Visited a private robot builder who writes walking and gesture programs at home and has no machine to run them on. He wants one small humanoid robot of hobby servos and brackets. One is the whole year's volume.

He already owns these, and we have to use them:
- thirteen standard-size servos, one for each driven axis: case 40.4 x 20 x 36.5 mm, ear holes 48 x 10 mm apart, 0.9 N m and 2.1 A stalled on 5 V, no brake
- their 20 mm disc horns, with four M3 threads on a 14 mm circle
- a Mega 2560 controller, 101.6 x 53.3 mm, 7 to 12 V in
- a nine-axis orientation sensor on a small breadboard, and a 0.96 inch screen that is to be the face.

The robot must:
- stand and take short steps on a flat, dry indoor floor, with no cable to the bench
- turn its head 60 degrees to either side, and lift each arm sideways to 110 degrees from hanging
- hold 50 g in a hand with the arm straight out
- run for half an hour from a 12 V battery on board, which is charged in place
- show the battery voltage at the front
- have one switch that cuts every drive and can be pressed without pushing the robot over
- hang from the 8 mm hook over his bench when the power is off.

It has to fit his cabinet: at most 450 mm high with cable loops and lifting gear, and 280 mm wide with the arms down. He lifts it with one hand, so 2.5 kg is the limit.

He does his own repairs with hand drivers and pliers. Servos wear out, and each one must come out that way.

On our side, this goes to the small sheet-metal shop with the laser and the press brake. There will be no dies or moulds for a single robot, and one person assembles it.

---

**What the brief comes down to**

- Weight: I estimate 2.2 kg, so 2.2 x 9.81 = 21.6 N can stand on one foot, at any edge.
- Arm straight out with 50 g, from estimated link masses: (0.11 x 0.04 + 0.09 x 0.12 + 0.05 x 0.18) x 9.81 = 0.24 N m at the shoulder. I allow a servo 0.3 N m in steady use, a third of its stall torque.
- A blocked joint puts 0.9 N m into the brackets.
- Thirteen stalled servos draw 13 x 2.1 = 27.3 A at 5 V.

**Spending thirteen axes**

1. *One axis in the neck, three in each arm, three in each leg.* The arm has shoulder pitch, shoulder roll and elbow. The leg has hip pitch, knee and ankle roll. A fourth leg axis, hip roll, would take eight servos for the legs and leave two for each arm, so the elbows would go.
2. *Roll at the ankle, not the hip.* With hip roll alone, a 9 degree lean would lift one edge of a 65 mm sole by 10 mm. With ankle roll the standing sole stays flat. The centre of mass is about 200 mm up by estimate and the ankle axis 18 mm, so 9 degrees moves the weight 182 x sin 9 = 28 mm sideways. The ankle axis is 33 mm from the midline and the foot's inner edge 10.6 mm, so the weight then lies over one foot.
3. *Short links.* Hip to knee is 82 mm and knee to ankle 97.2 mm. Hip and knee turn by equal angles, which keeps the shin upright and the sole level. At 40 degrees the foot rises 82 x (1 - cos 40) = 19 mm.

**Holding a servo at both ends**

4. *A fork round the servo, with an idler opposite the horn.* On one leg, the body pulls sideways on the hip with about 1.91 x 9.81 x 0.033 = 0.62 N m. A bracket on the horn alone would put all of that into the servo's short output bearing. A fork spreads it over 53 mm, which makes 12 N at each side. The idler is an F693 flanged bearing, 3 x 8 x 4 mm, on an M3 screw into a clinch nut, so a driver alone fits it.
5. *2 mm 5052-H32 aluminium throughout.* The angle under each shoulder is loaded hard. With the arm straight out, the hand blocked and the roll servo stalled, 0.9 / 0.18 = 5 N acts 0.26 m from it and bends it across the sheet with about 1.3 N m. At its lowest screw hole, above which the servo's cradle shares the load, 21.8 mm of metal is left: 1300 / (21.8 x 2² / 6) = 89 MPa, against a yield of about 160 MPa. Sheet of 1.5 mm would see 159 MPa, with nothing in reserve.
6. *One hole pattern,* the horn's own: an 8 mm bore and four 3.2 mm holes on a 14 mm circle. Forks, angles and links then bolt to a horn or to one another.
7. *Two fork reaches.* The hip servo lies with its long end to the rear, and its cradle's corners sweep up to 41.7 mm. The long fork's web is 52 mm from the pivot and clears them. A 30 mm fork would strike the cradle before 60 degrees, but it suits the knee, where the short end faces the web.
8. *An oblique fork at the shoulder.* It hangs on the pitch horn alone, so it is kept short, at 28.5 mm. Its web sits 20.5 mm below the roll axis, which keeps the horn's screw heads out of the arm's sweep.

**Trunk, packs and feet**

9. *The waist is a folded channel,* 92 mm wide and 29 mm high. Its lower flange runs to the rear as a shelf.
10. *One pack in front, one behind.* Each has five sub-C NiMH cells, 6 V and 4 Ah. With both behind, the centre of mass would move back by at least 0.208 x (44.5 + 37.8) / 2.2 = 8 mm, out of 59 mm to the heels. The front pack lies on 5 mm of foam and the rear one on 3 mm, both under hook-and-loop straps.
11. *Feet of 124 x 65 mm.* With the whole weight on the toe edge, the section through the front pair of holes by the cradle sees 21.6 x 44 / (33 x 2² / 6) = 43 MPa. A 1.5 mm rubber sole gives grip.

**Feeding thirteen servos from ten cells**

12. *A 30 A converter that takes 9 to 18 V.* The packs run from 14.8 V fresh to 10.5 V spent. A 16 A module limited to 14 V in fails on both counts. All servos stalled take 27.3 x 5 / 10.5 = 13 A, about 13.9 A with losses. That is inside the 16 A switch, but only 7% inside the 15 A fuse of each pack, on assumed losses, so the converter's efficiency and the fuse's derating have to be checked. Each servo also has its own resettable fuse on the distribution board, which when cool just holds the 0.9 A of steady work, and trips below the 2.1 A of a stall. One that holds 2.6 A would guard against a short but not a stall, and a blocked servo would turn 5 x 2.1 = 10.5 W into heat until it burns.
13. *Separate logic supply.* An 8 V regulator feeds the controller, whose own 5 V feeds the sensor and screen. A dip on the servo rail does not reach them.
14. *A clear acrylic back plate* carries the distribution board and controller on nylon posts. The rocker switch faces up, so a press goes into the feet.

**Leads across moving joints**

Servo leads run outside the frame. Each is tied to every link that it passes and hangs in a loop at each joint. Ties also take the pull of the red battery connector, which hangs free for two hands to part; the packs are charged together through it.

**Making**

- Brackets: laser cut, folded at 2 mm inside radius, tumbled and black anodised. Fork pivot bores are reamed to 8 mm H7 for the bearing. Feet are countersunk, not folded. No special dies or moulds are needed, but the long forks' 64.5 mm legs on a 56 mm web, and the waist's 40 mm top flange on a 29 mm web, call for a gooseneck punch, which the shop must confirm.
- Back plate, carriers and sensor plinth: laser-cut acrylic. The screen carrier is tapped M2.
- Soles and foam pads: cut flat.
- Distribution board: etched and soldered.
- Supplied by the owner: servos, horns, controller, sensor with its breadboard, and screen.
- Bought: bearings, packs, the other electronics, straps and fasteners.

**Assembly and service**

1. Press the clinch nuts into the waist. Screw the head servo to the loose chest bracket, then bolt that to the waist from below.
2. Build each leg from the foot up, hang it under the waist, and drive its screws through holes in the top flange.
3. Fit the shoulders, sensor, face, back plate and boards.
4. Slide on the wired packs from the robot's right, before the arms, and strap them.
5. Fit the arms, plug in and tie the leads, close the red connector, then tie on the sling.

**Check against the brief**

- Owned servos, horns and electronics: met, thirteen axes.
- Standing and short steps: to be tested. A foot tips over its inner edge at 21.6 x 0.0224 = 0.48 N m on the ankle, above steady use but below stall.
- Head 60 degrees: met, 70. Arm 110 degrees: met, 130.
- 50 g in the hand: torque met by calculation, 0.24 against 0.3 N m, but only for a load tied or screwed to the palm. The hand is a plain angle bracket and cannot grip. I must ask the owner whether that will do; if not, it needs a gripper.
- Half an hour: met by calculation. Servos at work take 13 x 0.9 x 5 / 12 = 4.9 A, about 5.3 A with losses, and 4 / 5.3 = 0.75 h.
- 12 V on board, charged in place: met, so no cable runs to the bench.
- Voltage at the front: met, on the chest.
- One switch: met. The rocker is 45 mm behind the robot's middle and the heels 59 mm, so a downward press does not tip it. Without brakes the joints then sag, so the robot must hang or be held.
- 8 mm hook: met. A cord sling round the shoulder servos ends in a ring with a 17.5 mm opening.
- Height 450 mm: met, about 395 over ring and cable loops. Width 280 mm: met, about 240.
- Mass 2.5 kg: not shown. My 2.2 kg counts 415 g for ten cells, which usually weigh about 600 g. That makes 2.4 kg and raises the load on the feet by 8%, and on the hips and knees by about 10%. All parts have to be weighed, and smaller cells chosen if they exceed the limit.
- Every servo out with hand tools: met, but slow at the hips and neck. The hip screws lie under the shoulder brackets, which must come off first, with the arms and the back plate. The neck servo needs the back plate off too, and the sensor's plugs pulled. Inside the chest bracket, plinth, breadboard, sensor and screw heads leave 52 - 3 - 8.5 - 5.3 - 1.7 = 33.5 mm. The short arm of a 2 mm hex key takes about 16, so it reaches the horn's four screws from the rear with the plinth in place. Drivers, hex key and pliers undo all of this.

Limits and open points:

- Deep crouches on one leg are out of reach: with the thigh at 60 degrees the knee would need 19 x 0.071 = 1.35 N m.
- The whole arm overhangs the pitch servo's own bearing. A blocked hand loads it with 5 x 0.21 = 1 N m, so its side-load limit has to be found, or a second bearing added.
- An elbow swings fully inward only with the arm raised, or the hand meets the thigh.
- Only the voltmeter warns of deep discharge. The alarm or cut-off that this needs isn't in the model yet.
- The head's lead brushes the sling, and needs a sleeve there.

Whether a servo's fuse lasts through a step has to be tested, since a leg sags when it trips, and also whether it trips before the servo burns, since a stalled motor draws less as it warms. A warm fuse holds less than 0.9 A, so its rating must first be worked out for the board's heat.

design.py (build123d, millimetres) builds the pieces and their assembly, and ends with product, the parts list, where each made piece names the folder of its shop programs. Its other words: bodies: what moves as one, the first standing still; joins: how the copies of a body hold; joints: a tree, each at 0 in the pose drawn; cables: drawn only; order: each copy with the way it comes from, and how far; show: about six seconds of the product at work; yearly: how many are made in a year; spec: the ratings, loads, sizes and flows of such a product; drives: what moves each axis; tools: tool points with their payload; balances: it walks, flies, swims or balances. Part 1 of 3:

FILE: design.py
"""A 13-axis hobby humanoid of bent aluminium brackets and standard servos. It faces +x; its left hand is at +y."""
import math
from collections import defaultdict

from build123d import *


# ---- Standard-size servo. Its frame: z is the output, the ears' underside is z = 0, the lead leaves toward +x.
SERVO_L, SERVO_W = 40.4, 20
SERVO_UP, SERVO_DOWN = 10, 26.5
SERVO_END = 10.1  # output to the nearer end of the case
SERVO_MID = SERVO_END - SERVO_L / 2
EAR_SPAN, EAR_W, EAR_T = 54.5, 18.6, 2.5
EAR_PITCH, EAR_ROW = 48, 10  # the ear nuts stand so near the case that it keeps them from turning
PLATEAU_Z, COLLAR_Z, SPLINE_TOP = 10.8, 11.6, 15.4
SPLINE_D, SPLINE_TEETH = 5.9, 25  # standard 25T servo spline
LEAD_X, LEAD_Z = SERVO_END + 3, -22.5  # mouth of the grommet
HORN_D, HORN_T, HORN_TOP, HORN_SEAT = 20, 2.5, 18.5, 17
STALL_NM, STEADY_NM, SERVO_SPEED = 0.9, 0.3, 315  # on 5 V: a third of the stall torque in steady use; degrees a second

# ---- Bracket system
T, BEND_R = 2, 2  # sheet and inside bend radius
BEND = T + BEND_R  # outer face to the start of a bend
WIDTH = 25
BORE, BOLT_CIRCLE, BOLT_HOLE = 8, 14, 3.2
U_SPAN = 56
U_MID = HORN_TOP + T - U_SPAN / 2  # middle of a U bracket, in the servo's frame
LONG_U, SHORT_U = 52, 30  # pivot to the web's outer face
LEG_HOLES, WEB_HOLE = (18, 34.5), 18.3
OBLIQUE_OUT, OBLIQUE_DROP, OBLIQUE_R = 28.5, 20.5, 20
SIDE = 14.5  # servo's middle to the outer face of the cradle's base
L_LONG, L_SHORT = 25, SIDE + T  # outer faces of the angle to its two patterns
LINK = 38

CRADLE_L, CRADLE_H, CRADLE_R = 58, 25.5, 2.5
CRADLE_FRONT, CRADLE_TAB, CRADLE_BACK = 5.5, -24, -32  # z of the tongue, the end tabs' rear edge and the wall's outer face
WALL_L, POST_W, RELIEF = 42, 8.5, 2
REAR_ROW = U_MID - 11
POST_HOLE, END_HOLE = 4.2, 3.6
CLINCH_HOLE = 4.2  # for M3 self-clinching nuts
LOWER = 2 * SERVO_MID  # the cradle's second pattern, from the output

BEARING_D, BEARING_W, FLANGE_D, FLANGE_T = 8, 4, 9.5, 0.9  # F693, 3 x 8 x 4
SEAT = 8  # reamed H7: the bearing slips in, and its screw and flange locate it
WASHER_D, WASHER_T = 6, 0.5  # between the inner ring and the cradle's wall

WAIST_L, WAIST_H, WAIST_FRONT, WAIST_R = 92, 29, 28, 4
WAIST_BACK, WAIST_TOP_BACK = -60, -12  # the lower flange runs on as a shelf for the rear pack; the top one clears the brake's punch
WINDOW_BACK, WINDOW_FRONT, WINDOW_W, WINDOW_R = -15.5, 11, 22, 4  # in the lower flange: a driver reaches the chest's screws, and the rear pack's strap passes
TAIL_L, TAIL_W, TAIL_Y = 14, 20, 18  # two tails on the shelf, to which the legs' leads are tied
DRIVER_HOLE = 4  # in the top flange, for a 2 mm hex driver
SHOULDER_Y = 34.5
HIP_X, HIP_Y = -3, 33  # the hip cradles lie under the waist, long end to the rear
HIP_NUTS = [(6, 1), (6, REAR_ROW), (24, -11), (24, REAR_ROW)]  # (x, z) in the hip cradle's base
FOOT_FRONT, FOOT_BACK, FOOT_W, FOOT_R, SOLE_T = 68, -56, 65, 12, 1.5
FOOT_HOLE, FOOT_ROWS, FOOT_PITCH = 16, (50, 24, -38), 26
SINK_D, SINK_HOLE = 6.7, 3.4  # ISO 10642 M3

# ---- Skeleton, standing straight
ANKLE_Z = SOLE_T + T + SIDE
KNEE_Z = ANKLE_Z + LONG_U + L_LONG - LOWER
HIP_Z = KNEE_Z + SHORT_U + LONG_U
WAIST_Z = HIP_Z + SIDE + WAIST_H  # its top face
PITCH_Z = WAIST_Z + L_LONG - LOWER
PITCH_Y = SHOULDER_Y - L_SHORT + T - CRADLE_BACK  # ears of the shoulder's pitch servo
ARM_Y = PITCH_Y + HORN_TOP + OBLIQUE_OUT
ROLL_Z = PITCH_Z + OBLIQUE_DROP
ELBOW_Z = ROLL_Z + LOWER - L_LONG - LONG_U
HAND_Z = ELBOW_Z + LOWER - LINK - L_LONG
NECK_Z = WAIST_Z + U_SPAN + HORN_TOP  # ears of the head servo
CROWN_Z = NECK_Z + SERVO_DOWN

STRIDE = 3
POSE = {"neck": -10, "right shoulder pitch": -2, "left shoulder pitch": -6, "left shoulder roll": 5, "right elbow": 1,
        "right hip": STRIDE, "right knee": STRIDE, "left hip": -STRIDE, "left knee": -STRIDE}

# ---- Face and voltmeter
CLEAR_T = 2
FACE_X, FACE_Z, FACE_GAP = SERVO_L - SERVO_END, CROWN_Z - 10.5, 8
SCREEN_W, SCREEN_H, SCREEN_HOLES, MODULE_T = 27.3, 27.8, (23.5, 23.8), 1.2  # 0.96 inch OLED module
CARRIER_W, CARRIER_H, CARRIER_R = 30, 30, 1.5
CARRIER_NOTCH = (13, 4.5)  # for the screen's plug
TAP_M2 = 1.6  # 2 mm of thread in the carrier bears 290 N, twice what the nylon stud in it does
METER_Z = WAIST_Z + U_SPAN / 2 + WEB_HOLE
METER_PLATE, METER_HOLES, METER_GAP, METER_HOLE = (39, 12, 1), 30, 10, 2.2
DISPLAY, DISPLAY_DROP = (23, 14, 6.5), 4

# ---- Backpack
PITCH = 2.54
STANDOFF, POST = 10, 8
PLATE_T, PLATE_W, PLATE_H, PLATE_R = 3, 121, 100, 2
PLATE_X = -SIDE - STANDOFF - PLATE_T  # its rear face
PLATE_HOLE = 3.4
BOARD_X = PLATE_X - POST
BOARD_W, BOARD_H, BOARD_T, BOARD_Y, BOARD_Z = 50, 84, 1.6, -23, WAIST_Z + 46.5
WING_W, WING_H, WING_R = 10, 56, 1  # behind the shoulder the board is wider, for the converter
MEGA_L, MEGA_W, MEGA_Y, MEGA_Z = 101.6, 53.3, 58, WAIST_Z + 105  # Mega 2560 outline
MEGA_HOLES = [(13.97, 2.54), (66.04, 35.56), (96.52, 2.54)]  # of the Mega 2560 hole pattern
MEGA_JACK, MEGA_I2C, MEGA_POWER, MEGA_SIGNALS = (-2, 7.6, 6.5), (20.07, 50.8), (36.8, 2.54), (96.52, 25.4)
SOCKET_H, HEADER_H, PLUG_H, CRIMP = 8.5, 2.5, 14, 8
TIE_Y, TIE_Z, TIE_SPAN = 5, WAIST_Z + 43, 10  # the cable tie that takes the pull off the breadboard's plugs

# The ways of the keyed jumper plugs. A KEY way has no pin, and a peg stops its hole in the socket
KEY = "key"
PULSES = [f"PULSE{k}" for k in range(1, 14)]
SIGNAL_WAYS = [*PULSES[:8], KEY, *PULSES[8:], "GND"]
SENSOR_WAYS = ["5V", KEY, "GND", "SDA", "SCL"]  # beside the sensor's VIN, 3Vo, GND, SDA and SCL
SUPPLY_WAYS = [KEY, "IOREF", "RESET", "3V3", "5V", "GND", "GND2", "VIN"]  # the Mega's power socket; only 5V and GND have wires

# The distribution board's parts sit on its 2.54 mm grid, in columns and rows from its middle
GRID = (9, 15)
BOARD_POSTS = [(5, 15), (-7, 15), (12, -15), (-7, -15)]
SERVO_COLUMNS = range(9, -4, -1)
SIGNAL_ROW, POWER_ROW, GROUND_ROW, FUSE_ROW = -13, -12, -11, -9.4  # the servo header's three rows, and the servos' fuses above it
PINS = {
    "J1": [(8, 9), (8, 7)],  # battery terminal
    "SW1": [(-3, 6), (-7, 6), (-2, 11), (-8, 11)],  # main switch: two contacts behind its frame, and the frame's two lugs
    "PS1": [(9, 4), (6, 4), (3, 4), (3, -7), (6, -7), (7.5, -7), (9, -7)],  # converter, on the DOSA sixteenth-brick footprint: in, on, ground; ground, trim, sense, out
    "J2": [(column, row) for column in SERVO_COLUMNS for row in (SIGNAL_ROW, POWER_ROW, GROUND_ROW)],  # servos
    "J3": [(SERVO_COLUMNS[-1] - 2 + k, -GRID[1]) for k in range(len(SIGNAL_WAYS))],  # signals from the controller
    "F1": [(-9, 3), (-9, 1)],  # resettable fuse before J5 and U1
    "J5": [(-8, -1), (-7, -1)],  # two ways: 12 V to the voltmeter
    "U1": [(-5, -3), (-4, -3), (-3, -3)],  # 8 V regulator
    "J4": [(-8, -6), (-7, -6), (-6, -6)],  # three ways: 8 V to the controller
    "C1": [(-5, 2), (-5, 1)],
    "C2": [(-6, -11), (-8, -11)],
    "C3": [(-5, -1), (-4, -1)],
    "R1": [(11, -9), (11, -13)],
}
PIN_HOLE = defaultdict(lambda: 1.0, J1=1.3, SW1=1.6, PS1=1.3, U1=1.1)
BRICK, BRICK_PINS, BRICK_HOLE = (36.8, 34, 11.5), [PINS["PS1"][k] for k in (0, 2, 3, 6)], 1.9  # the converter and its four thick pins
HOLE_AT = {cell: BRICK_HOLE if cell in BRICK_PINS else PIN_HOLE[part] for part, cells in PINS.items() for cell in cells}
SWITCH, SWITCH_Y = (19, 12, 14), 3  # its frame, and that frame's middle from the middle of its pins
ENTRY_H, BOARD_TIE = 3, (4, 8)  # the terminal's wire entries, and the tie before them
GRID_HOLE = 1.0
STRIPS = [range(-9, -5), range(-4, 0), range(1, 5), range(6, 10)]  # columns of the four-hole copper strips
FIELD_ROWS, PATCH_ROWS = range(4, GRID[1] + 1), range(0, 3)  # the outermost strip runs on through the patch; elsewhere the rails are solid

# ---- Packs, straps and small parts
CELL_D, CELL_L, CELL_PITCH, CELLS, CAP_T = 23, 43, 22.6, 5, 0.8  # sub-C
PACK_L = CELL_PITCH * (CELLS - 1) + CELL_D
PAD_W, PAD_H, PAD_T, PAD_R = 104, 43, 5, 3
BELLY_X, BELLY_Z = WAIST_FRONT + PAD_T + CELL_D / 2, WAIST_Z - 5.5
RUMP_PAD = (WAIST_L, 44, 3)
RUMP_X, RUMP_Z = (WAIST_BACK + WINDOW_BACK) / 2, WAIST_Z - WAIST_H + T + RUMP_PAD[2] + CELL_D / 2  # the rear pack lies on its pad on the waist's shelf
PLATE_Z = RUMP_Z + CELL_D / 2 + 3  # the back plate's lower edge stands clear of the rear pack
STRAP_T, BELT_W, TIE_W = 1.5, 20, 12
GIRTH_X = -12  # the strap round the rear pack's ends, from the pack's middle
BREAD, BREAD_X = (45, 34.5, 8.5), 3  # 170-point breadboard
PLINTH_T, PLINTH_HOLE, PLINTH_R = 3, 22, 2  # it gives the breadboard a flat seat over the chest's nuts
BREAD_Z = WAIST_Z + T + PLINTH_T
SENSOR, SENSOR_AT = (27, 20), (-PITCH / 2, PITCH)
RING_D, RING_WIRE, RING_AT = 21, 3.5, (-18, 0, CROWN_Z + 38)
CONNECTOR_AT, CONNECTOR_TURN = (52.5, 64, WAIST_Z + 17.5), 25
POLE_PITCH, BULLET_D, SLEEVE_D, PIN_TOP, SLEEVE_END = 6, 3.5, 4.5, 20, -4  # the connector's contacts
CONNECTOR_H, BOOT_H = 22, 10
PACK_END, LIP = CELL_L / 2 + CAP_T, 1.5  # a pack's middle to its cards' faces; the sleeve's lip round each card
HOLDER, HOLDER_CAP = (24, 9, 11), (16, 8, 15)  # in-line holder of a mini blade fuse
BELLY_FUSE, RUMP_FUSE_Y, TAB_RUN = (BELLY_X - 4, 20), 30, 10  # each lies on a card of its pack, so far from the plus tab
BELLY_TAB = (-17, -3)  # where the front pack's minus wire leaves its lower card
WIRE, HEAVY, ROPE = 1.3, 3, 4
KNOT_D, KNOT_AT = 8.5, (-8, 35, PITCH_Z + 14.5)

# ---- Ties and mounts of the leads
TIE_T, TIE_BAND, TIE_HEAD = 1, 2.5, (4.5, 3.5, 4.5)
TIE_SEAT = 0.9  # a tight tie lies so far off the middle of its hole
LOOP_W, EDGE_HOLE = 8.1, 7  # inside a tie round two leads side by side; a tie's hole from the back plate's edge
MOUNT, MOUNT_H, MOUNT_BRIDGE = 12.5, 3.8, 1.6  # self-adhesive tie mount: it lifts the leads off the metal
LIMB_MOUNT, FORK_MOUNT = 41.5, (17, 18)  # from the pivot of a long U; inward and down from that of a shoulder fork
BELLY_MOUNT_X, BELLY_MOUNTS, RUMP_MOUNT_Y = BELLY_X - 2, [(-39, 20), (45, CONNECTOR_TURN)], -40  # under the front pack, with their y and turn; behind the rear one
PLATE_TIE_Z, HEAVY_TIE_Z = WAIST_Z + 22, WAIST_Z + 78

UP = (Align.CENTER, Align.CENTER, Align.MIN)
DOWN = (Align.CENTER, Align.CENTER, Align.MAX)


# ================================================================ Hole patterns and outlines
def bolts(x=0, y=0, turn=0):
    """The four screw places round a pattern's centre."""
    return [(x + BOLT_CIRCLE / 2 * math.cos(math.radians(turn + a)), y + BOLT_CIRCLE / 2 * math.sin(math.radians(turn + a))) for a in range(0, 360, 90)]


def pattern(x=0, y=0, turn=0, bore=BORE):
    """The kit's pattern, which is that of a 25T disc horn, as holes (x, y, diameter)."""
    return [(x, y, bore)] + [(u, v, BOLT_HOLE) for u, v in bolts(x, y, turn)]


def circles(holes):
    with BuildSketch() as sketch:
        for x, y, d in holes:
            with Locations((x, y)):
                Circle(d / 2)
    return sketch.sketch


def round_leg(reach):
    """A strip with a round end about the origin, running to x = reach."""
    with BuildSketch() as leg:
        Circle(WIDTH / 2)
        Rectangle(reach, WIDTH, align=(Align.MIN, Align.CENTER))
    return leg.sketch


def oblique_leg():
    """The shoulder fork's leg: it leaves the web square and climbs at 45 degrees to the pivot."""
    r, upper, lower = WIDTH / 2, OBLIQUE_DROP - WIDTH / 2, OBLIQUE_DROP + WIDTH / 2
    root = OBLIQUE_OUT - BEND
    touch = math.atan2(upper, root) - math.acos(r / math.hypot(root, upper))
    knee = (lower - r * math.sqrt(2), lower)
    with BuildSketch() as leg:
        Polygon((r * math.cos(touch), r * math.sin(touch)), (root, upper), (OBLIQUE_OUT, upper), (OBLIQUE_OUT, lower), knee,
                (-r / math.sqrt(2), r / math.sqrt(2)), align=None)
        fillet(leg.vertices().sort_by_distance(knee)[0], OBLIQUE_R)
        Circle(r)
    return leg.sketch


def leg_holes(reach):
    return pattern(bore=SEAT) + [(x, 0, BOLT_HOLE) for x in LEG_HOLES if x < reach - 2 * BEND]


OBLIQUE_HOLES = pattern(turn=45, bore=SEAT) + [(LEG_HOLES[0] / math.sqrt(2), LEG_HOLES[0] / math.sqrt(2), BOLT_HOLE)]
WEB_HOLES = pattern() + [(x, 0, BOLT_HOLE) for x in (-WEB_HOLE, WEB_HOLE)]
END_HOLES = [(x, z, END_HOLE) for x in (-EAR_PITCH / 2, EAR_PITCH / 2) for z in (U_MID, REAR_ROW)]
BASE_HOLES = pattern(SERVO_MID, U_MID) + pattern(-SERVO_MID, U_MID) + pattern(0, REAR_ROW) + END_HOLES
HIP_BASE_HOLES = [(end * x, z, CLINCH_HOLE) for end in (-1, 1) for x, z in HIP_NUTS]  # at both ends, to serve either side; no bores, which would leave the nuts no edge
WALL_HOLES = pattern(SERVO_MID, bore=CLINCH_HOLE) + pattern(-SERVO_MID, bore=CLINCH_HOLE)
POST_HOLES = [(x, y, POST_HOLE) for x in (-EAR_PITCH / 2, EAR_PITCH / 2) for y in (-EAR_ROW / 2, EAR_ROW / 2)]
HIP_SCREWS = {side: [(HIP_X + SERVO_MID + x, side * (HIP_Y - U_MID + z)) for x, z in HIP_NUTS] for side in (-1, 1)}
WAIST_TOP_HOLES = pattern() + [(x, y, CLINCH_HOLE) for side in (-1, 1) for x, y in bolts(0, side * SHOULDER_Y)]
WAIST_TOP_HOLES += [(x, y, DRIVER_HOLE) for spots in HIP_SCREWS.values() for x, y in spots]
WAIST_BOTTOM_HOLES = [(x, y, BOLT_HOLE) for spots in HIP_SCREWS.values() for x, y in spots]
TAIL_X = WAIST_BACK - TAIL_L / 2
TAIL_HOLES = [(TAIL_X, side * TAIL_Y + end * (LOOP_W / 2 + TIE_SEAT), BOLT_HOLE) for side in (-1, 1) for end in (-1, 1)]
WAIST_WEB_HOLES = [(0, y, BORE) for y in (-HIP_Y, 0, HIP_Y)]
FOOT_HOLES = [(x, y, FOOT_HOLE) for x in FOOT_ROWS for y in (-FOOT_PITCH / 2, FOOT_PITCH / 2)]
FOOT_SCREWS = [(z - U_MID, x) for x, z, _ in END_HOLES]
SCREEN_SCREWS = [(u * SCREEN_HOLES[0] / 2, v * SCREEN_HOLES[1] / 2) for u in (-1, 1) for v in (-1, 1)]
STANDOFF_SPOTS = [(side * (PITCH_Y + U_MID), PITCH_Z + SERVO_MID + end * EAR_PITCH / 2) for side in (-1, 1) for end in (-1, 1)]
POST_SPOTS = [(BOARD_Y - i * PITCH, BOARD_Z + j * PITCH) for i, j in BOARD_POSTS] + [(MEGA_Y - v, MEGA_Z - u) for u, v in MEGA_HOLES]
TIE_SPOTS = [(TIE_Y + side * TIE_SPAN / 2, TIE_Z) for side in (-1, 1)]
PLATE_HOLES = [(y, z - PLATE_Z, PLATE_HOLE) for y, z in STANDOFF_SPOTS + POST_SPOTS + TIE_SPOTS]
EDGE_SPOTS = [(side * (PLATE_W / 2 - EDGE_HOLE), PLATE_TIE_Z) for side in (-1, 1)] + [(PLATE_W / 2 - WIDTH / 2, HEAVY_TIE_Z)]
PLATE_HOLES += [(y, z - PLATE_Z, BOLT_HOLE) for y, z in EDGE_SPOTS]  # for the leads' ties
BOARD_TIE_HOLES = [(BOARD_TIE[0], BOARD_TIE[1] + end * (LOOP_W / 2 + TIE_SEAT) / PITCH) for end in (-1, 1)]
METER_SCREWS = [(-METER_HOLES / 2, 0), (METER_HOLES / 2, 0)]
METER_CARRIER_HOLES = [(0, 0, BOLT_HOLE)] + [(x, y, METER_HOLE) for x, y in METER_SCREWS]


def grid_holes():
    """The strips' free holes, unplated: each that stands clear of pins, posts and the tie."""
    taken = [(cell, 2.1 if cell in PINS["J1"] + PINS["SW1"][:2] + BRICK_PINS else 1.1) for cell in HOLE_AT]
    taken += [(cell, 2.1) for cell in BOARD_POSTS] + [(cell, 1.3) for cell in BOARD_TIE_HOLES]
    cells = [(i, j) for strip in STRIPS for i in strip for j in FIELD_ROWS] + [(i, j) for i in STRIPS[-1] for j in PATCH_ROWS]
    return [cell for cell in cells if all(math.dist(cell, other) > room for other, room in taken)]


# ================================================================ Brackets: 2 mm aluminium, black anodised
def u_bracket(leg, holes, reach, drop=0):
    """Pivot along z, web at x = reach with its middle at y = drop."""
    with BuildPart() as bracket:
        with BuildSketch(Plane.XZ):
            with Locations((reach, 0)):
                RectangleRounded(2 * (reach + WIDTH), U_SPAN, BEND, align=(Align.MAX, Align.CENTER))
            with Locations((reach - T, 0)):
                RectangleRounded(2 * (reach + WIDTH), U_SPAN - 2 * T, BEND_R, align=(Align.MAX, Align.CENTER), mode=Mode.SUBTRACT)
        extrude(amount=U_SPAN, both=True)
        extrude(leg, amount=U_SPAN, both=True, mode=Mode.INTERSECT)
        extrude(circles(holes), amount=U_SPAN, both=True, mode=Mode.SUBTRACT)  # either pivot bore seats an F693 bearing
        with BuildSketch(Plane((reach, drop, 0), x_dir=(0, 0, 1), z_dir=(-1, 0, 0))):
            add(circles(WEB_HOLES))
        extrude(amount=T, mode=Mode.SUBTRACT)
    return bracket.part


def make_long_u():
    return u_bracket(round_leg(LONG_U), leg_holes(LONG_U), LONG_U)


def make_short_u():
    return u_bracket(round_leg(SHORT_U), leg_holes(SHORT_U), SHORT_U)


def make_oblique_u():
    return u_bracket(oblique_leg(), OBLIQUE_HOLES, OBLIQUE_OUT, OBLIQUE_DROP)


def make_angle():
    """Outer corner on the y axis; the foot runs along +x, the long leg along +z."""
    foot, upright = Plane((L_SHORT, 0, 0), x_dir=(-1, 0, 0), z_dir=(0, 0, 1)), Plane((0, 0, L_LONG), x_dir=(0, 0, -1), z_dir=(1, 0, 0))
    with BuildPart() as angle:
        with BuildSketch(Plane.XZ):
            RectangleRounded(3 * BEND, 3 * BEND, BEND, align=Align.MIN)
            with Locations((T, T)):
                RectangleRounded(3 * BEND, 3 * BEND, BEND_R, align=Align.MIN, mode=Mode.SUBTRACT)
            Rectangle(BEND, BEND, align=Align.MIN, mode=Mode.INTERSECT)
        extrude(amount=WIDTH / 2, both=True)
        for plane, reach in ((foot, L_SHORT), (upright, L_LONG)):
            with BuildSketch(plane):
                add(round_leg(reach - BEND))
                add(circles(pattern()), mode=Mode.SUBTRACT)
            extrude(amount=T)
    return angle.part


def make_flat_link():
    with BuildPart() as link:
        with BuildSketch():
            with Locations((LINK / 2, 0)):
                SlotCenterToCenter(LINK, WIDTH)
            add(circles(pattern() + pattern(LINK)), mode=Mode.SUBTRACT)
        extrude(amount=T)
    return link.part


def cradle_base():
    """The cradle's base between its three bends, as (x, z) of the servo's frame about the case's middle."""
    slot_x = CRADLE_L / 2 - POST_W - RELIEF / 2
    with BuildSketch() as base:
        with Locations((0, CRADLE_TAB)):
            Rectangle(CRADLE_L, -BEND - CRADLE_TAB, align=(Align.CENTER, Align.MIN))
            Rectangle(2 * slot_x - RELIEF, CRADLE_FRONT - CRADLE_TAB, align=(Align.CENTER, Align.MIN))
        rows = base.vertices().group_by(Axis.Y)
        fillet(rows[0] + rows[-1], CRADLE_R)
        with Locations((0, CRADLE_BACK + BEND)):
            Rectangle(WALL_L, CRADLE_TAB - CRADLE_BACK - BEND, align=(Align.CENTER, Align.MIN))
        with Locations((-slot_x, -BEND), (slot_x, -BEND)):
            Circle(RELIEF / 2, mode=Mode.SUBTRACT)  # bend reliefs
    return base.sketch


def flange(width, length, radius):
    """A flange's flat part: from y = 0 to length, with round corners at its free end."""
    with BuildSketch() as tab:
        Rectangle(width, length, align=(Align.CENTER, Align.MIN))
        fillet(tab.vertices().group_by(Axis.Y)[-1], radius)
    return tab.sketch


def servo_cradle(base_holes):
    """In the servo's frame, about the middle of the case: base toward -y, ear posts at z = 0, idler wall behind."""
    post_x = CRADLE_L / 2 - POST_W / 2
    flanges = [(0, WALL_L, CRADLE_BACK, 1), (-post_x, POST_W, 0, -1), (post_x, POST_W, 0, -1)]
    with BuildPart() as cradle:
        with BuildSketch(Plane.XZ.offset(SIDE)):
            add(cradle_base())
            add(circles(base_holes), mode=Mode.SUBTRACT)
        extrude(amount=-T)
        for x, width, face, inward in flanges:
            with BuildSketch(Plane.YZ.offset(x)):
                with Locations((BEND - SIDE, face + inward * BEND)):
                    Circle(BEND)
                    Circle(BEND_R, mode=Mode.SUBTRACT)
                    Rectangle(BEND, BEND, align=(Align.MAX, Align.MAX if inward > 0 else Align.MIN), mode=Mode.INTERSECT)
            extrude(amount=width / 2, both=True)
            with BuildSketch(Plane.XY.offset(face)):
                with Locations((x, BEND - SIDE)):
                    add(flange(width, CRADLE_H - BEND, CRADLE_R))
                add(circles(WALL_HOLES if inward > 0 else POST_HOLES), mode=Mode.SUBTRACT)
            extrude(amount=inward * T)
    return cradle.part


def make_cradle():
    return servo_cradle(BASE_HOLES)


def make_hip_cradle():
    return servo_cradle(HIP_BASE_HOLES)


def waist_window():
    with BuildSketch() as window:
        with Locations(((WINDOW_FRONT + WINDOW_BACK) / 2, 0)):
            RectangleRounded(WINDOW_FRONT - WINDOW_BACK, WINDOW_W, WINDOW_R)
    return window.sketch


def waist_tails():
    with BuildSketch() as tails:
        with Locations((WAIST_BACK, -TAIL_Y), (WAIST_BACK, TAIL_Y)):
            add(flange(TAIL_W, TAIL_L, WAIST_R), rotation=90)
    return tails.sketch


def make_waist():
    """A channel along y, web in front, open to the rear; its top face is z = 0."""
    depth = WAIST_FRONT - WAIST_BACK
    with BuildPart() as waist:
        with BuildSketch(Plane.XZ):
            with Locations((WAIST_FRONT, 0)):
                RectangleRounded(2 * depth, WAIST_H, BEND, align=Align.MAX)
                Rectangle(depth, WAIST_H, align=Align.MAX, mode=Mode.INTERSECT)
            with Locations((WAIST_FRONT - T, -T)):
                RectangleRounded(2 * depth, WAIST_H - 2 * T, BEND_R, align=Align.MAX, mode=Mode.SUBTRACT)
        extrude(amount=WAIST_L / 2, both=True)
        for z, back, holes in ((-T, WAIST_TOP_BACK, WAIST_TOP_HOLES), (-WAIST_H, WAIST_BACK, WAIST_BOTTOM_HOLES)):
            with BuildSketch(Plane.XY.offset(z)):
                Rectangle(depth, WAIST_L, align=(Align.MAX, Align.CENTER))
                add(flange(WAIST_L, -back, WAIST_R), rotation=90, mode=Mode.SUBTRACT)
                add(circles(holes))
            extrude(amount=T, mode=Mode.SUBTRACT)
        with BuildSketch(Plane.XY.offset(-WAIST_H)):
            add(waist_window())
        extrude(amount=T, mode=Mode.SUBTRACT)
        with BuildSketch(Plane.XY.offset(-WAIST_H)):
            add(waist_tails())
            add(circles(TAIL_HOLES), mode=Mode.SUBTRACT)
        extrude(amount=T)
        with BuildSketch(Plane((WAIST_FRONT, 0, -WAIST_H / 2), x_dir=(0, 0, 1), z_dir=(-1, 0, 0))):
            add(circles(WAIST_WEB_HOLES))
        extrude(amount=T, mode=Mode.SUBTRACT)
    return waist.part


def foot_outline():
    with BuildSketch() as outline:
        with Locations(((FOOT_FRONT + FOOT_BACK) / 2, 0)):
            RectangleRounded(FOOT_FRONT - FOOT_BACK, FOOT_W, FOOT_R)
    return outline.sketch


def make_foot():
    with BuildPart() as foot:
        with BuildSketch():
            add(foot_outline())
            add(circles(FOOT_HOLES), mode=Mode.SUBTRACT)
        extrude(amount=T)
        with Locations(Plane.YX):
            with Locations(*[(y, x) for x, y in FOOT_SCREWS]):
                CounterSinkHole(SINK_HOLE / 2, SINK_D / 2, counter_sink_angle=90)
    return foot.part


def make_sole():
    with BuildPart() as sole:
        extrude(foot_outline(), amount=SOLE_T)
    return sole.part


# ================================================================ Clear plates, pad and board
def back_plate_outline():
    """x across the robot, y up from the lower edge."""
    with BuildSketch() as outline:
        RectangleRounded(PLATE_W, PLATE_H, PLATE_R, align=(Align.CENTER, Align.MIN))
    return outline.sketch


def make_back_plate():
    with BuildPart() as plate:
        with BuildSketch():
            add(back_plate_outline())
            add(circles(PLATE_HOLES), mode=Mode.SUBTRACT)
        extrude(amount=PLATE_T)
    return plate.part


def screen_carrier_outline():
    """Four tabs for the screen's screws; the head strap lies in the waist between them."""
    with BuildSketch() as outline:
        Rectangle(CARRIER_W, CARRIER_H)
        with Locations((-CARRIER_W / 2, -1), (CARRIER_W / 2, -1)):
            Rectangle(CARRIER_W - SERVO_W, TIE_W + 0.5, mode=Mode.SUBTRACT)
        with Locations((0, CARRIER_H / 2)):
            Rectangle(CARRIER_NOTCH[0], 2 * CARRIER_NOTCH[1], mode=Mode.SUBTRACT)
        fillet(outline.vertices().filter_by(lambda v: abs(v.X) > CARRIER_W / 2 - 0.1 or v.Y > CARRIER_H / 2 - 0.1), CARRIER_R)
    return outline.sketch


def make_screen_carrier():
    with BuildPart() as carrier:
        with BuildSketch():
            add(screen_carrier_outline())
            add(circles([(x, y, 2) for x, y in SCREEN_SCREWS]), mode=Mode.SUBTRACT)  # tapped M2
        extrude(amount=CLEAR_T)
    return carrier.part


def make_meter_carrier():
    with BuildPart() as carrier:
        with BuildSketch():
            RectangleRounded(*METER_PLATE)
            add(circles(METER_CARRIER_HOLES), mode=Mode.SUBTRACT)
        extrude(amount=CLEAR_T)
    return carrier.part


def plinth_outline():
    with BuildSketch() as outline:
        with Locations((BREAD_X, 0)):
            RectangleRounded(*BREAD[:2], PLINTH_R)
    return outline.sketch


def make_plinth():
    with BuildPart() as plinth:
        extrude(plinth_outline(), amount=PLINTH_T)
        Hole(PLINTH_HOLE / 2)
    return plinth.part


def foam_pad(width, height, thickness):
    with BuildPart() as pad:
        with BuildSketch():
            RectangleRounded(width, height, PAD_R)
        extrude(amount=thickness)
    return pad.part


def make_pad():
    return foam_pad(PAD_W, PAD_H, PAD_T)


def make_rump_pad():
    return foam_pad(*RUMP_PAD)


def board_outline():
    with BuildSketch() as outline:
        Rectangle(BOARD_W, BOARD_H)
        with Locations((BOARD_W / 2, -BOARD_H / 2)):
            Rectangle(WING_W, WING_H, align=Align.MIN)
        fillet(outline.vertices().sort_by_distance((BOARD_W / 2, WING_H - BOARD_H / 2))[0], WING_R)
    return outline.sketch


def make_board():
    holes = [*HOLE_AT.items()] + [(cell, BOLT_HOLE) for cell in BOARD_POSTS + BOARD_TIE_HOLES] + [(cell, GRID_HOLE) for cell in grid_holes()]
    with BuildPart() as board:
        with BuildSketch():
            add(board_outline())
            for size in {d for _, d in holes}:
                with Locations(*[(i * PITCH, j * PITCH) for (i, j), d in holes if d == size]):
                    Circle(size / 2, mode=Mode.SUBTRACT)
        extrude(amount=BOARD_T)
    return board.part


# ================================================================ Bought: servo, horn, idler bearing
def spline(play=0):
    step = math.pi / SPLINE_TEETH
    radii = [SPLINE_D / 2 + play - 0.3 * (k % 2) for k in range(2 * SPLINE_TEETH)]
    with BuildSketch() as section:
        Polygon(*[(r * math.cos(k * step), r * math.sin(k * step)) for k, r in enumerate(radii)], align=None)
    return section.sketch


def make_servo_case():
    """Floor, middle case and gear cover; they hide the can motor, four spur stages, potentiometer and control board."""
    far = SERVO_END - SERVO_L
    with BuildPart() as case:
        with BuildSketch(Plane.XY.offset(-SERVO_DOWN)):
            with Locations((SERVO_MID, 0)):
                RectangleRounded(SERVO_L, SERVO_W, 1.2)
        extrude(amount=SERVO_DOWN + SERVO_UP)
        with BuildSketch(Plane.XZ):  # the cover slopes over the motor
            Polygon((far, SERVO_UP - 3), (far + 4, SERVO_UP), (far, SERVO_UP), align=None)
        extrude(amount=SERVO_W, both=True, mode=Mode.SUBTRACT)
        for z in (-3, -21):  # seams
            with BuildSketch(Plane.XY.offset(z)):
                with Locations((SERVO_MID, 0)):
                    Rectangle(SERVO_L + 1, SERVO_W + 1)
                    RectangleRounded(SERVO_L - 0.5, SERVO_W - 0.5, 1, mode=Mode.SUBTRACT)
            extrude(amount=0.25, mode=Mode.SUBTRACT)
        with BuildSketch():  # ears with open eyes
            with Locations((SERVO_MID, 0)):
                RectangleRounded(EAR_SPAN, EAR_W, 1.5)
                with GridLocations(EAR_PITCH, EAR_ROW, 2, 2):
                    Circle(2.2, mode=Mode.SUBTRACT)
                with GridLocations(EAR_SPAN, EAR_ROW, 2, 2):
                    Rectangle(4, 2.4, mode=Mode.SUBTRACT)
        extrude(amount=EAR_T)
        with BuildSketch(Plane.XZ):  # ribs on the ears
            with Locations((SERVO_MID, EAR_T)):
                Trapezoid(EAR_SPAN - 1, 2.2, 19, align=(Align.CENTER, Align.MIN))
        extrude(amount=0.7, both=True)
        with BuildSketch(Plane.XY.offset(SERVO_UP)):  # gear dome and label plateau
            Circle(9.3)
            with Locations((-18, 0)):
                RectangleRounded(14, 17, 1)
        extrude(amount=PLATEAU_Z - SERVO_UP)
        Cylinder(6.5, COLLAR_Z, align=UP)
        with Locations((0, 0, COLLAR_Z)):
            Hole(SPLINE_D / 2 + 0.05, 6)
        with Locations((SERVO_END, 0, LEAD_Z)):  # grommet
            Box(2 * (LEAD_X - SERVO_END), 6.6, 3.6)
        with Locations((SERVO_MID, 0, -SERVO_DOWN)):  # heads of the four long case screws
            with GridLocations(SERVO_L - 5.4, SERVO_W - 5.4, 2, 2):
                Cylinder(2, 1.2, align=UP, mode=Mode.SUBTRACT)
                Cylinder(1.6, 1.2, align=UP)
    return case.part


def make_servo_output():
    with BuildPart() as output:
        with Locations((0, 0, COLLAR_Z + 0.3)):
            Cylinder(SPLINE_D / 2, 6.25, align=DOWN)
        with BuildSketch(Plane.XY.offset(COLLAR_Z + 0.3)):
            add(spline())
        extrude(amount=SPLINE_TOP - COLLAR_Z - 0.3)
        with Locations((0, 0, SPLINE_TOP)):
            Hole(1.5, 6)
    return output.part


def make_horn():
    with BuildPart() as horn:
        with Locations((0, 0, HORN_TOP)):
            Cylinder(HORN_D / 2, HORN_T, align=DOWN)
        chamfer(horn.edges().filter_by(GeomType.CIRCLE), 0.3)
        with Locations((0, 0, HORN_TOP)):
            Cylinder(4.5, HORN_TOP - COLLAR_Z - 0.5, align=DOWN)
            CounterBoreHole(BOLT_HOLE / 2, 3.2, HORN_TOP - HORN_SEAT)
        extrude(spline(0.02), amount=SPLINE_TOP, mode=Mode.SUBTRACT)
        with Locations(*bolts()):
            Hole(1.5)
    return horn.part


def make_bearing_outer():
    """With its two shields. The flange's bearing face is z = 0, the barrel runs to +z."""
    with BuildPart() as ring:
        Cylinder(FLANGE_D / 2, FLANGE_T, align=DOWN)
        Cylinder(BEARING_D / 2, BEARING_W - FLANGE_T, align=UP)
        chamfer(ring.edges().sort_by(Axis.Z)[-1], 0.15)
        with Locations((0, 0, -FLANGE_T), (0, 0, BEARING_W - FLANGE_T)):
            Cylinder(3.4, 0.4, mode=Mode.SUBTRACT)
        Hole(2.2)
    return ring.part


def make_bearing_inner():
    with BuildPart() as ring:
        with Locations((0, 0, -FLANGE_T)):
            Cylinder(2.15, BEARING_W, align=UP)
        Hole(1.5)
    return ring.part


# ================================================================ Bought: fasteners
PAN_HEAD = {2: (4, 1.6), 3: (5.6, 2.4), 4: (7, 2.6)}  # ISO 7045; the M4 is JIS B 1111
NUT = {2: (4, 1.6), 3: (5.5, 2.4), 4: (7, 3.2)}  # ISO 4032
THIN_NUT, BUTTON_HEAD = 1.5, (5.7, 1.65)  # ISO 4035 and ISO 7380, M3
POST_STUD, POST_DEPTH = {2: 5, 3: 6}, {2: 5.5, 3: 7}


def make_pan_screw(d, length):
    head, high = PAN_HEAD[d]
    with BuildPart() as screw:
        Cylinder(head / 2, high, align=UP)
        fillet(screw.edges().sort_by(Axis.Z)[-1], 0.55 * high)
        Cylinder(d / 2, length, align=DOWN)
        for turn in (0, 90):
            with Locations((0, 0, high)):
                Box(0.52 * head, 0.13 * head, 0.5 * high, rotation=(0, 0, turn), align=DOWN, mode=Mode.SUBTRACT)
    return screw.part


def make_button_screw(length):
    head, high = BUTTON_HEAD
    with BuildPart() as screw:
        Cylinder(head / 2, high, align=UP)
        fillet(screw.edges().sort_by(Axis.Z)[-1], 0.85 * high)
        Cylinder(1.5, length, align=DOWN)
        with BuildSketch(Plane.XY.offset(high)):
            RegularPolygon(1, 6, major_radius=False)
        extrude(amount=-1.1, mode=Mode.SUBTRACT)
    return screw.part


def make_sunk_screw(length):
    with BuildPart() as screw:
        Cone(1.5, SINK_D / 2, (SINK_D - 3) / 2, align=DOWN)
        Cylinder(1.5, length, align=DOWN)
        with BuildSketch():
            RegularPolygon(1, 6, major_radius=False)
        extrude(amount=-1.1, mode=Mode.SUBTRACT)
    return screw.part


def hexagon(d, across, length):
    with BuildPart() as body:
        Cylinder(0.58 * across, length, align=UP)
        chamfer(body.edges().filter_by(GeomType.CIRCLE), 0.07 * across)
        with BuildSketch():
            RegularPolygon(across / 2, 6, major_radius=False)
        extrude(amount=length, mode=Mode.INTERSECT)
        Hole(d / 2)
    return body.part


def make_nut(d):
    return hexagon(d, *NUT[d])


def make_thin_nut():
    return hexagon(3, NUT[3][0], THIN_NUT)


def make_washer():
    with BuildPart() as washer:
        Cylinder(WASHER_D / 2, WASHER_T, align=UP)
        Hole(1.5)
    return washer.part


def make_clinch_nut():
    with BuildPart() as nut:
        Cylinder(6.3 / 2, 1.5, align=UP)
        Cylinder(CLINCH_HOLE / 2, 0.9, align=DOWN)
        Hole(1.5)
    return nut.part


def make_standoff(length):
    return hexagon(3, 5.5, length)


def make_post(d, length):
    """A male-female standoff: its shoulder is z = 0, the stud points to -z."""
    with BuildPart() as post:
        with BuildSketch():
            RegularPolygon(NUT[d][0] / 2, 6, major_radius=False)
        extrude(amount=length)
        Cylinder(d / 2, POST_STUD[d], align=DOWN)
        with Locations((0, 0, length)):
            Hole(d / 2, POST_DEPTH[d])
    return post.part


# ================================================================ Bought: packs, straps, ring
def cell_row(d, bridge=0.62):
    with BuildSketch() as row:
        with GridLocations(CELL_PITCH, 0, CELLS, 1):
            Circle(d / 2)
        Rectangle(CELL_PITCH * (CELLS - 1), bridge * d)  # the sleeve bridges the cells
    return row.sketch


def make_pack():
    with BuildPart() as pack:
        extrude(cell_row(CELL_D), amount=CELL_L / 2, both=True)
        for z in (-CELL_L / 2 + 4, CELL_L / 2 - 4):  # the cans' crimps
            with BuildSketch(Plane.XY.offset(z)):
                Rectangle(2 * PACK_L, 2 * CELL_D)
                add(cell_row(CELL_D - 0.6), mode=Mode.SUBTRACT)
            extrude(amount=0.3, both=True, mode=Mode.SUBTRACT)
    return pack.part


def card_outline(inset):
    with BuildSketch() as card:
        add(cell_row(CELL_D - 1, 0.7))
        fillet(card.vertices().filter_by(lambda v: abs(v.Y) > 1), 9)
        if inset:
            offset(amount=-inset)
    return card.sketch


def make_pack_cap():
    """The insulating card over the cells' ends."""
    with BuildPart() as cap:
        extrude(card_outline(LIP), amount=CAP_T)
    return cap.part


def make_sleeve_lip():
    """The edge of the pack's clear shrink sleeve, turned over round the card."""
    with BuildPart() as lip:
        with BuildSketch():
            add(card_outline(0))
            add(card_outline(LIP), mode=Mode.SUBTRACT)
        extrude(amount=CAP_T)
    return lip.part


def strap(corners, width, lap):
    """A closed band round the corners (x, y, radius), with its end lapped over the stretch lap (x, y, length along x, along y)."""
    with BuildPart() as band:
        with BuildSketch() as section:
            Polygon(*[corner[:2] for corner in corners], align=None)
            for x, y, radius in corners:
                if radius:
                    fillet(section.vertices().sort_by_distance((x, y))[0], radius)
            inside = section.sketch
            offset(amount=STRAP_T)
            with Locations(lap[:2]):
                Rectangle(*lap[2:])
            add(inside, mode=Mode.SUBTRACT)
        extrude(amount=width / 2, both=True)
    return band.part


def make_belly_strap():
    """Round the front pack, its pad and the waist's web."""
    front, end = BELLY_X + CELL_D / 2, PACK_L / 2
    half = [(front, end, CELL_D / 2), (WAIST_FRONT + 7, end, 6), (WAIST_FRONT, PAD_W / 2, 0), (WAIST_FRONT - T, WAIST_L / 2, 0)]
    return strap(half + [(x, -y, r) for x, y, r in half[::-1]], BELT_W, (front + STRAP_T, 18, 2 * STRAP_T, 50))


def make_rump_strap():
    # Round the rear pack's middle cell and the shelf: it stops the pack fore and aft
    x, top, under = PACK_END, CELL_D / 2, WAIST_Z - WAIST_H - RUMP_Z
    return strap([(x, under, 0), (x, top, 0.5), (-x, top, 0.5), (-x, under, 0)], TIE_W, (-x - STRAP_T, -2, 2 * STRAP_T, 20))


def make_girth_strap():
    # Round both ends of the rear pack and under the shelf, over the rump strap: it holds the pack down and stops it sideways
    end, top, under = PACK_L / 2, CELL_D / 2, WAIST_Z - WAIST_H - RUMP_Z
    half = [(TIE_W / 2, top + STRAP_T, 0), (end, top, CELL_D / 2), (end, -4.5, 8), (WAIST_L / 2, under, 0), (TIE_W / 2, under - STRAP_T, 0)]
    return strap(half + [(-x, y, r) for x, y, r in half[::-1]], TIE_W, (25, under - 1.5 * STRAP_T, 24, 2 * STRAP_T))


def cable_tie(width, height, head_x=0):
    """Drawn tight, with its tail cut off. Inside, it runs from y = 0 to height; the head lies under y = 0, and the leads pass along z."""
    with BuildPart() as tie:
        with BuildSketch():  # a square-cornered loop
            with Locations((0, -TIE_T)):
                RectangleRounded(width + 2 * TIE_T, height + 2 * TIE_T, TIE_T, align=(Align.CENTER, Align.MIN))
            Rectangle(width, height, align=(Align.CENTER, Align.MIN), mode=Mode.SUBTRACT)
        extrude(amount=TIE_BAND / 2, both=True)
        with Locations((head_x, 0)):
            Box(*TIE_HEAD, align=(Align.CENTER, Align.MAX, Align.CENTER))  # ratchet head
    return tie.part


def make_cable_tie():
    # Through two holes of the back plate, whose rear face is y = 0; the wires lie in its loop before the plate
    return cable_tie(TIE_SPAN - PLATE_HOLE + 1.4, PLATE_T + 3.5)


def make_flat_tie():
    return cable_tie(LOOP_W, MOUNT_BRIDGE + WIRE)  # round one or two servo leads


def make_bundle_tie():
    return cable_tie(LOOP_W, MOUNT_BRIDGE + HEAVY)  # round a heavy pair, or a leg's three leads


def make_anchor_tie():
    return cable_tie(WIDTH / 2 - TIE_SEAT + TIE_T, 2 * T)  # through a hole and round an edge; a second tie, linked through it, holds the leads off that edge


def make_plate_tie():
    return cable_tie(EDGE_HOLE - TIE_SEAT + 4 * WIRE, 3 * WIRE, -3)  # four leads lie flat on the back plate's smooth edge


def make_tie_mount():
    with BuildPart() as mount:  # the leads run along x, and the tie passes under its bridge
        with BuildSketch():
            RectangleRounded(MOUNT, MOUNT, 1)
        extrude(amount=1)
        Box(LOOP_W, LOOP_W, MOUNT_H, align=UP)
        with Locations((0, 0, 1)):
            Box(TIE_BAND + 0.5, MOUNT, MOUNT_H - MOUNT_BRIDGE - 1, align=UP, mode=Mode.SUBTRACT)
    return mount.part


def make_brow_strap():
    """Round the head and the screen's carrier."""
    front, side = FACE_X + CLEAR_T, SERVO_W / 2
    return strap([(front, -side, 0), (front, side, 0), (-SERVO_END, side, 1), (-SERVO_END, -side, 1)], TIE_W, (-SERVO_END - STRAP_T, 0, 2 * STRAP_T, 16))


def make_crown_strap():
    """Over the head; it holds the screen's ribbon down."""
    side, chin, top = SERVO_W / 2 + STRAP_T, NECK_Z - PLATEAU_Z - CROWN_Z, 2.2
    return strap([(side, chin, 3), (side, top, 5), (-side, top, 5), (-side, chin, 3)], TIE_W, (0, top + STRAP_T, 14, 2 * STRAP_T))


def make_ring():
    with BuildPart() as ring:
        Torus(RING_D / 2, RING_WIRE / 2)
    return ring.part


def make_rope():
    """The sling: a loop knotted round each shoulder servo, and a bight through the ring between the knots."""
    knots = [(KNOT_AT[0], side * KNOT_AT[1], KNOT_AT[2]) for side in (-1, 1)]
    apex = (RING_AT[0] - 0.8, 0, RING_AT[2] - (RING_D - RING_WIRE - ROPE) / 2 + 5.5)
    loop = [(-6.5, 32, 13.5), (-5, 26, 13), (2, 24.3, 13), (11, 26.5, 11.8), (16, 30.5, 4), (17, 36.5, -11), (14.5, 42.5, -27), (3, 37.5, -35), (-12, 24, -35),
            (-17.5, 24, -26), (-16.7, 24, -10), (-17, 24, 8), (-14, 24.5, 14.5), (-10.5, 28.5, 17), (-9.5, 32.5, 15.5)]
    with BuildPart() as rope:
        with Locations(*knots):
            Sphere(KNOT_D / 2)  # the knots' turns
        with BuildLine() as bight:
            FilletPolyline(knots[0], apex, knots[1], radius=ROPE)
        runs = [bight.wire()]
        for side in (-1, 1):
            with BuildLine() as turn:
                Spline(*[(x, side * y, PITCH_Z + z) for x, y, z in loop])
            runs.append(turn.wire())
        for run in runs:
            with BuildSketch(Plane(run @ 0, z_dir=run % 0)):
                Circle(ROPE / 2)
            sweep(path=run)
    return rope.part


# ================================================================ Bought: electronics. Pins point to -z.
PIN, PINCH = 0.64, 0.03  # square header pin; sockets are so much tighter than what they grip


def row_of(count, y=0):
    return [((k - (count - 1) / 2) * PITCH, y) for k in range(count)]


def way_at(ways, name):
    """How far a plug's way lies from its middle."""
    return row_of(len(ways))[ways.index(name)][0]


def pin_spots(part):
    """A board part's pins about their own middle, and that middle on the board."""
    columns, rows = zip(*PINS[part])
    middle = ((min(columns) + max(columns)) / 2 * PITCH, (min(rows) + max(rows)) / 2 * PITCH)
    return [(i * PITCH - middle[0], j * PITCH - middle[1]) for i, j in PINS[part]], middle


def square_pins(spots, top, length, size=PIN):
    with BuildPart() as some:
        with Locations(*[(x, y, top) for x, y in spots]):
            Box(size, size, length, align=DOWN)
    return some.part


def make_controller():
    """Mega 2560 board; x from the USB end."""
    with BuildPart() as board:
        with BuildSketch():
            Polygon((0, 0), (99, 0), (99, 1.3), (MEGA_L, 3.8), (MEGA_L, 38), (99, 40.6), (99, 51.8), (97.5, MEGA_W), (0, MEGA_W), align=None)
            add(circles([(x, y, BOLT_HOLE) for x, y in MEGA_HOLES + [(15.24, 50.8), (66.04, 7.62), (90.17, 50.8)]]), mode=Mode.SUBTRACT)
        extrude(amount=BOARD_T)
        with Locations((5.5, 32.1), (5.5, 44.1), (3.5, 7.6), (9.5, 7.6), (6.5, 12.3)):  # soldered lugs of the USB socket and the jack
            Cone(0.6, 1.4, 1.4, align=DOWN)
    return board.part

def make_controller_parts():
    # Its pin sockets, processor and power jack face the rear
    strips = [(30.2, 50.8, 10), (54.6, 50.8, 8), (77.5, 50.8, 8), (*MEGA_POWER, 8), (59.7, 2.54, 8), (82.6, 2.54, 8)]
    ways = [(x + u, y) for x, y, count in strips for u, _ in row_of(count)]
    ways += [(MEGA_SIGNALS[0] - i * PITCH, (j + 3) * PITCH) for i in range(2) for j in range(18)]
    with BuildPart() as parts:
        with Locations((54.6, MEGA_W / 2)):
            Box(72, MEGA_W - 4, 0.1, align=UP)  # the small parts between them
        with Locations((14, 8), (92, MEGA_W / 2)):
            Box(12, 4, 0.1, align=UP)
        with Locations(*MEGA_HOLES):
            Hole(3.2)
        for x, y, count in strips:
            with Locations((x, y)):
                Box(count * PITCH, PITCH, SOCKET_H, align=UP)
        with Locations((MEGA_SIGNALS[0] - PITCH / 2, 11.5 * PITCH)):
            Box(2 * PITCH, 18 * PITCH, SOCKET_H, align=UP)
        add(square_pins(ways, SOCKET_H, 6.5, PIN - PINCH), mode=Mode.SUBTRACT)
        with Locations((52, 27)):
            Box(14, 14, 1.2, align=UP)
        with Locations((MEGA_JACK[0] + 6.5, MEGA_JACK[1])):
            Box(13, 9, 11, align=UP)
        with Locations(Plane.YZ.offset(MEGA_JACK[0])):
            with Locations(MEGA_JACK[1:]):
                Cylinder(2.75 - PINCH / 2, 9, align=UP, mode=Mode.SUBTRACT)  # 5.5 x 2.1 jack
    return parts.part


def make_usb_socket():
    with BuildPart() as socket:  # USB type B
        Box(16, 12, 11, align=UP)
        with Locations((-8, 0, 5.5)):
            Box(17, 8.5, 7.8, mode=Mode.SUBTRACT)
        with Locations((-3, 0, 5.5)):
            Box(8, 5.5, 3.2)
    return socket.part


def make_barrel_plug():
    with BuildPart() as plug:
        Cylinder(2.75, 9, align=DOWN)
        Cylinder(2.75, 2, align=UP)
        with Locations((0, 0, 2)):
            Cone(4.5, 6, 12, align=UP)
        with Locations((0, 0, 14)):
            Cone(6, 3, 18, align=UP)
        for z in range(4, 14, 2):  # grip ribs
            with BuildSketch(Plane.XY.offset(z)):
                Circle(7)
                Circle(3.8 + (z - 2) / 8, mode=Mode.SUBTRACT)
            extrude(amount=0.8, mode=Mode.SUBTRACT)
    return plug.part


def make_pin_plug(ways):
    with BuildPart() as plug:
        Box(ways * PITCH, 2.5, PLUG_H, align=UP)
        add(square_pins(row_of(ways), 0, 6))
    return plug.part


def make_keyed_plug(ways):
    with BuildPart() as plug:
        Box(len(ways) * PITCH, 2.5, PLUG_H, align=UP)
        add(square_pins([(way_at(ways, name), 0) for name in ways if name != KEY], 0, 6))
    return plug.part


def make_key_peg():
    with BuildPart() as peg:
        Box(PIN, PIN, 6, align=DOWN)
    return peg.part


def make_socket_plug(ways):
    with BuildPart() as plug:
        Box(ways * PITCH, 2.5, PLUG_H, align=UP)
        add(square_pins(row_of(ways), 6.5, 6.5, PIN - PINCH), mode=Mode.SUBTRACT)
        add(square_pins(row_of(ways), PLUG_H, CRIMP, 1.6), mode=Mode.SUBTRACT)  # room for the crimps
    return plug.part


# The parts on the rear of the distribution board
def make_servo_header():
    with BuildPart() as header:
        Box(len(SERVO_COLUMNS) * PITCH, 3 * PITCH, HEADER_H, align=UP)
        add(square_pins(pin_spots("J2")[0], HEADER_H, HEADER_H, PIN - PINCH), mode=Mode.SUBTRACT)
    return header.part


def make_header_pin():
    with BuildPart() as pin:
        with Locations((0, 0, -3)):
            Box(PIN, PIN, 3 + HEADER_H + PLUG_H - CRIMP, align=UP)
    return pin.part


def make_signal_socket():
    spots = pin_spots("J3")[0]
    with BuildPart() as socket:
        Box(len(spots) * PITCH, PITCH, SOCKET_H, align=UP)
        add(square_pins(spots, 0, 3))
        add(square_pins(spots, SOCKET_H, 6.5, PIN - PINCH), mode=Mode.SUBTRACT)
    return socket.part


def make_power_socket(ways):
    length = ways * PITCH + 0.8
    with BuildPart() as socket:  # shrouded and keyed
        Box(length + 1.6, 5.8, 7, align=UP)
        with Locations((0, 0, 2)):
            Box(length - PINCH, 4.2 - PINCH, 5, align=UP, mode=Mode.SUBTRACT)
            with Locations((0, 2.5)):
                Box(1.6, 1, 5, align=UP, mode=Mode.SUBTRACT)
        add(square_pins(row_of(ways), 0, 3))
    return socket.part


def make_power_plug(ways):
    with BuildPart() as plug:
        Box(ways * PITCH + 0.8, 4.2, 7.5, align=UP)
        with Locations((0, 2.4)):
            Box(1.4, 0.8, 7.5, align=UP)
    return plug.part


def make_terminal():
    spots = pin_spots("J1")[0]
    with BuildPart() as terminal:
        Box(8, 10.2, 10, align=UP)
        chamfer(terminal.edges().group_by(Axis.Z)[-1].filter_by(Axis.Y), 1.5)
        add(square_pins(spots, 0, 3.5, 0.9))
        with Locations(*[(x, y, 10) for x, y in spots]):
            Hole(1.7, 2)
        with Locations(*[(x - 4, y, ENTRY_H) for x, y in spots]):
            Box(10, 4, 4, mode=Mode.SUBTRACT)  # wire entries
    return terminal.part


def make_fuse():
    with BuildPart() as fuse:  # a mini blade fuse under the cap of its in-line holder; the leads leave along x
        Box(*HOLDER)
        fillet(fuse.edges().filter_by(Axis.X), 2)
        Box(*HOLDER_CAP, align=UP)
        fillet(fuse.edges().group_by(Axis.Z)[-1], 1.5)
    return fuse.part


def make_branch_fuse():
    with BuildPart() as fuse:  # radial, leads 5.08 apart
        Box(3, 7.4, 12, align=UP)
        fillet(fuse.edges().group_by(Axis.Z)[-1], 1.2)
        add(square_pins(pin_spots("F1")[0], 0, 3, 0.5))
    return fuse.part


def make_servo_fuse():
    with BuildPart() as fuse:  # surface-mounted, size 1206
        Box(1.6, 3.2, 0.8, align=UP)
    return fuse.part


def make_regulator():
    with BuildPart() as regulator:  # TO-220, standing: input, ground, output
        Box(10, 4.5, 9.2, align=UP)
        with Locations((0, 1.6)):
            Box(10, 1.3, 15.6, align=UP)
        with Locations(Plane.XZ):
            with Locations((0, 12.8)):
                Hole(1.9)
        add(square_pins(pin_spots("U1")[0], 0, 3, 0.7))
    return regulator.part


def make_switch():
    """A right-angle rocker switch: it lies on the board in a steel frame with two lugs, and faces +y. Its contacts bend down behind the frame."""
    spots, front = pin_spots("SW1")[0], SWITCH_Y + SWITCH[1] / 2 + 2
    with BuildPart() as switch:
        with Locations((0, SWITCH_Y)):
            Box(*SWITCH, align=UP)
        with Locations((0, front - 1)):
            Box(21, 2, 15, align=UP)  # bezel
        with BuildSketch(Plane.XY.offset(7.5)):  # the rocker, pressed to "on"
            Polygon((-8, front), (8, front), (8, front + 3.5), (0, front + 1), (-8, front + 0.5), align=None)
        extrude(amount=5, both=True)
        add(square_pins(spots[2:], 0, 3, 1.1))
        add(square_pins(spots[:2], 4, 7, 1.1))
        with Locations(*[(x, y, 4) for x, y in spots[:2]]):
            Box(1.1, 4, 1.1, align=(Align.CENTER, Align.MIN, Align.MAX))
    return switch.part


def make_converter():
    """An open, wide sixteenth brick: its card stands on shouldered pins, with the choke, switches and capacitors on top."""
    gap, card = 1.5, 2.4
    with BuildPart() as converter:
        with Locations((0, 0, gap)):
            Box(*BRICK[:2], card, align=UP)
        with Locations((0, 0, gap + card)):
            with Locations((-5, -1)):
                Box(20, 18, BRICK[2] - gap - card, align=UP)
            with Locations((11, -6), (11, 1), (11, 8)):
                Box(6, 5, 1, align=UP)
            with Locations(*[(x, y) for x in (-15, -11.5, 11.5, 15) for y in (-13, 13.5)]):
                Box(2.5, 3.2, 2.5, align=UP)
        for spot, cell in zip(pin_spots("PS1")[0], PINS["PS1"]):
            with Locations(spot):
                Cylinder(HOLE_AT[cell] / 2 + 0.3, gap, align=UP)
                Cylinder(HOLE_AT[cell] / 2 - 0.15, 3, align=DOWN)
    return converter.part


def make_screen_board():
    with BuildPart() as board:
        with BuildSketch():
            RectangleRounded(SCREEN_W, SCREEN_H, 1)
            add(circles([(x, y, METER_HOLE) for x, y in SCREEN_SCREWS]), mode=Mode.SUBTRACT)
            with Locations((0, -SCREEN_H / 2)):
                Rectangle(13, 3, mode=Mode.SUBTRACT)  # the flex passes here
        extrude(amount=MODULE_T)
        add(square_pins(row_of(4, SCREEN_HOLES[1] / 2 + 0.3), MODULE_T + 1, MODULE_T + 7))
    return board.part


def make_screen_glass():
    with BuildPart() as glass:
        Box(26.7, 19.2, 0.8, align=UP)
        with Locations((0, 2)):
            Box(26.7, 15.2, 1.5, align=UP)
        with Locations((0, -9)):
            Box(12.5, 6.6, 1.2, align=UP)  # flex
    return glass.part


def make_meter_board():
    with BuildPart() as board:
        with BuildSketch():
            RectangleRounded(METER_HOLES + 5, 6.5, 1)
            with Locations((0, -DISPLAY_DROP)):
                Rectangle(*DISPLAY[:2])
            add(circles([(x, y, METER_HOLE) for x, y in METER_SCREWS]), mode=Mode.SUBTRACT)
        extrude(amount=MODULE_T)
    return board.part


def make_meter_display():
    with BuildPart() as display:
        Box(*DISPLAY, align=UP)
    return display.part


def make_meter_mask():
    with BuildPart() as mask:  # three digits of seven windows
        with BuildSketch():
            Rectangle(*DISPLAY[:2])
            with GridLocations(7.4, 0, 3, 1):
                with GridLocations(0, 4.2, 1, 3):
                    Rectangle(3, 0.9, mode=Mode.SUBTRACT)
                with GridLocations(4.4, 4.2, 2, 2):
                    Rectangle(0.9, 3.4, mode=Mode.SUBTRACT)
                with Locations((3.2, -4.7)):
                    Circle(0.4, mode=Mode.SUBTRACT)  # decimal point
        extrude(amount=0.3)
    return mask.part


def make_breadboard():
    with BuildPart() as bread:
        Box(*BREAD, align=UP)
        fillet(bread.edges().filter_by(Axis.Z), 1.5)
        add(square_pins([spot for k in range(2, 7) for side in (-1, 1) for spot in row_of(17, side * (k - 0.5) * PITCH)], BREAD[2], 6.5, PIN - PINCH), mode=Mode.SUBTRACT)
        with Locations((0, 0, BREAD[2])):
            Box(BREAD[0], 2.5, 2, align=DOWN, mode=Mode.SUBTRACT)
    return bread.part
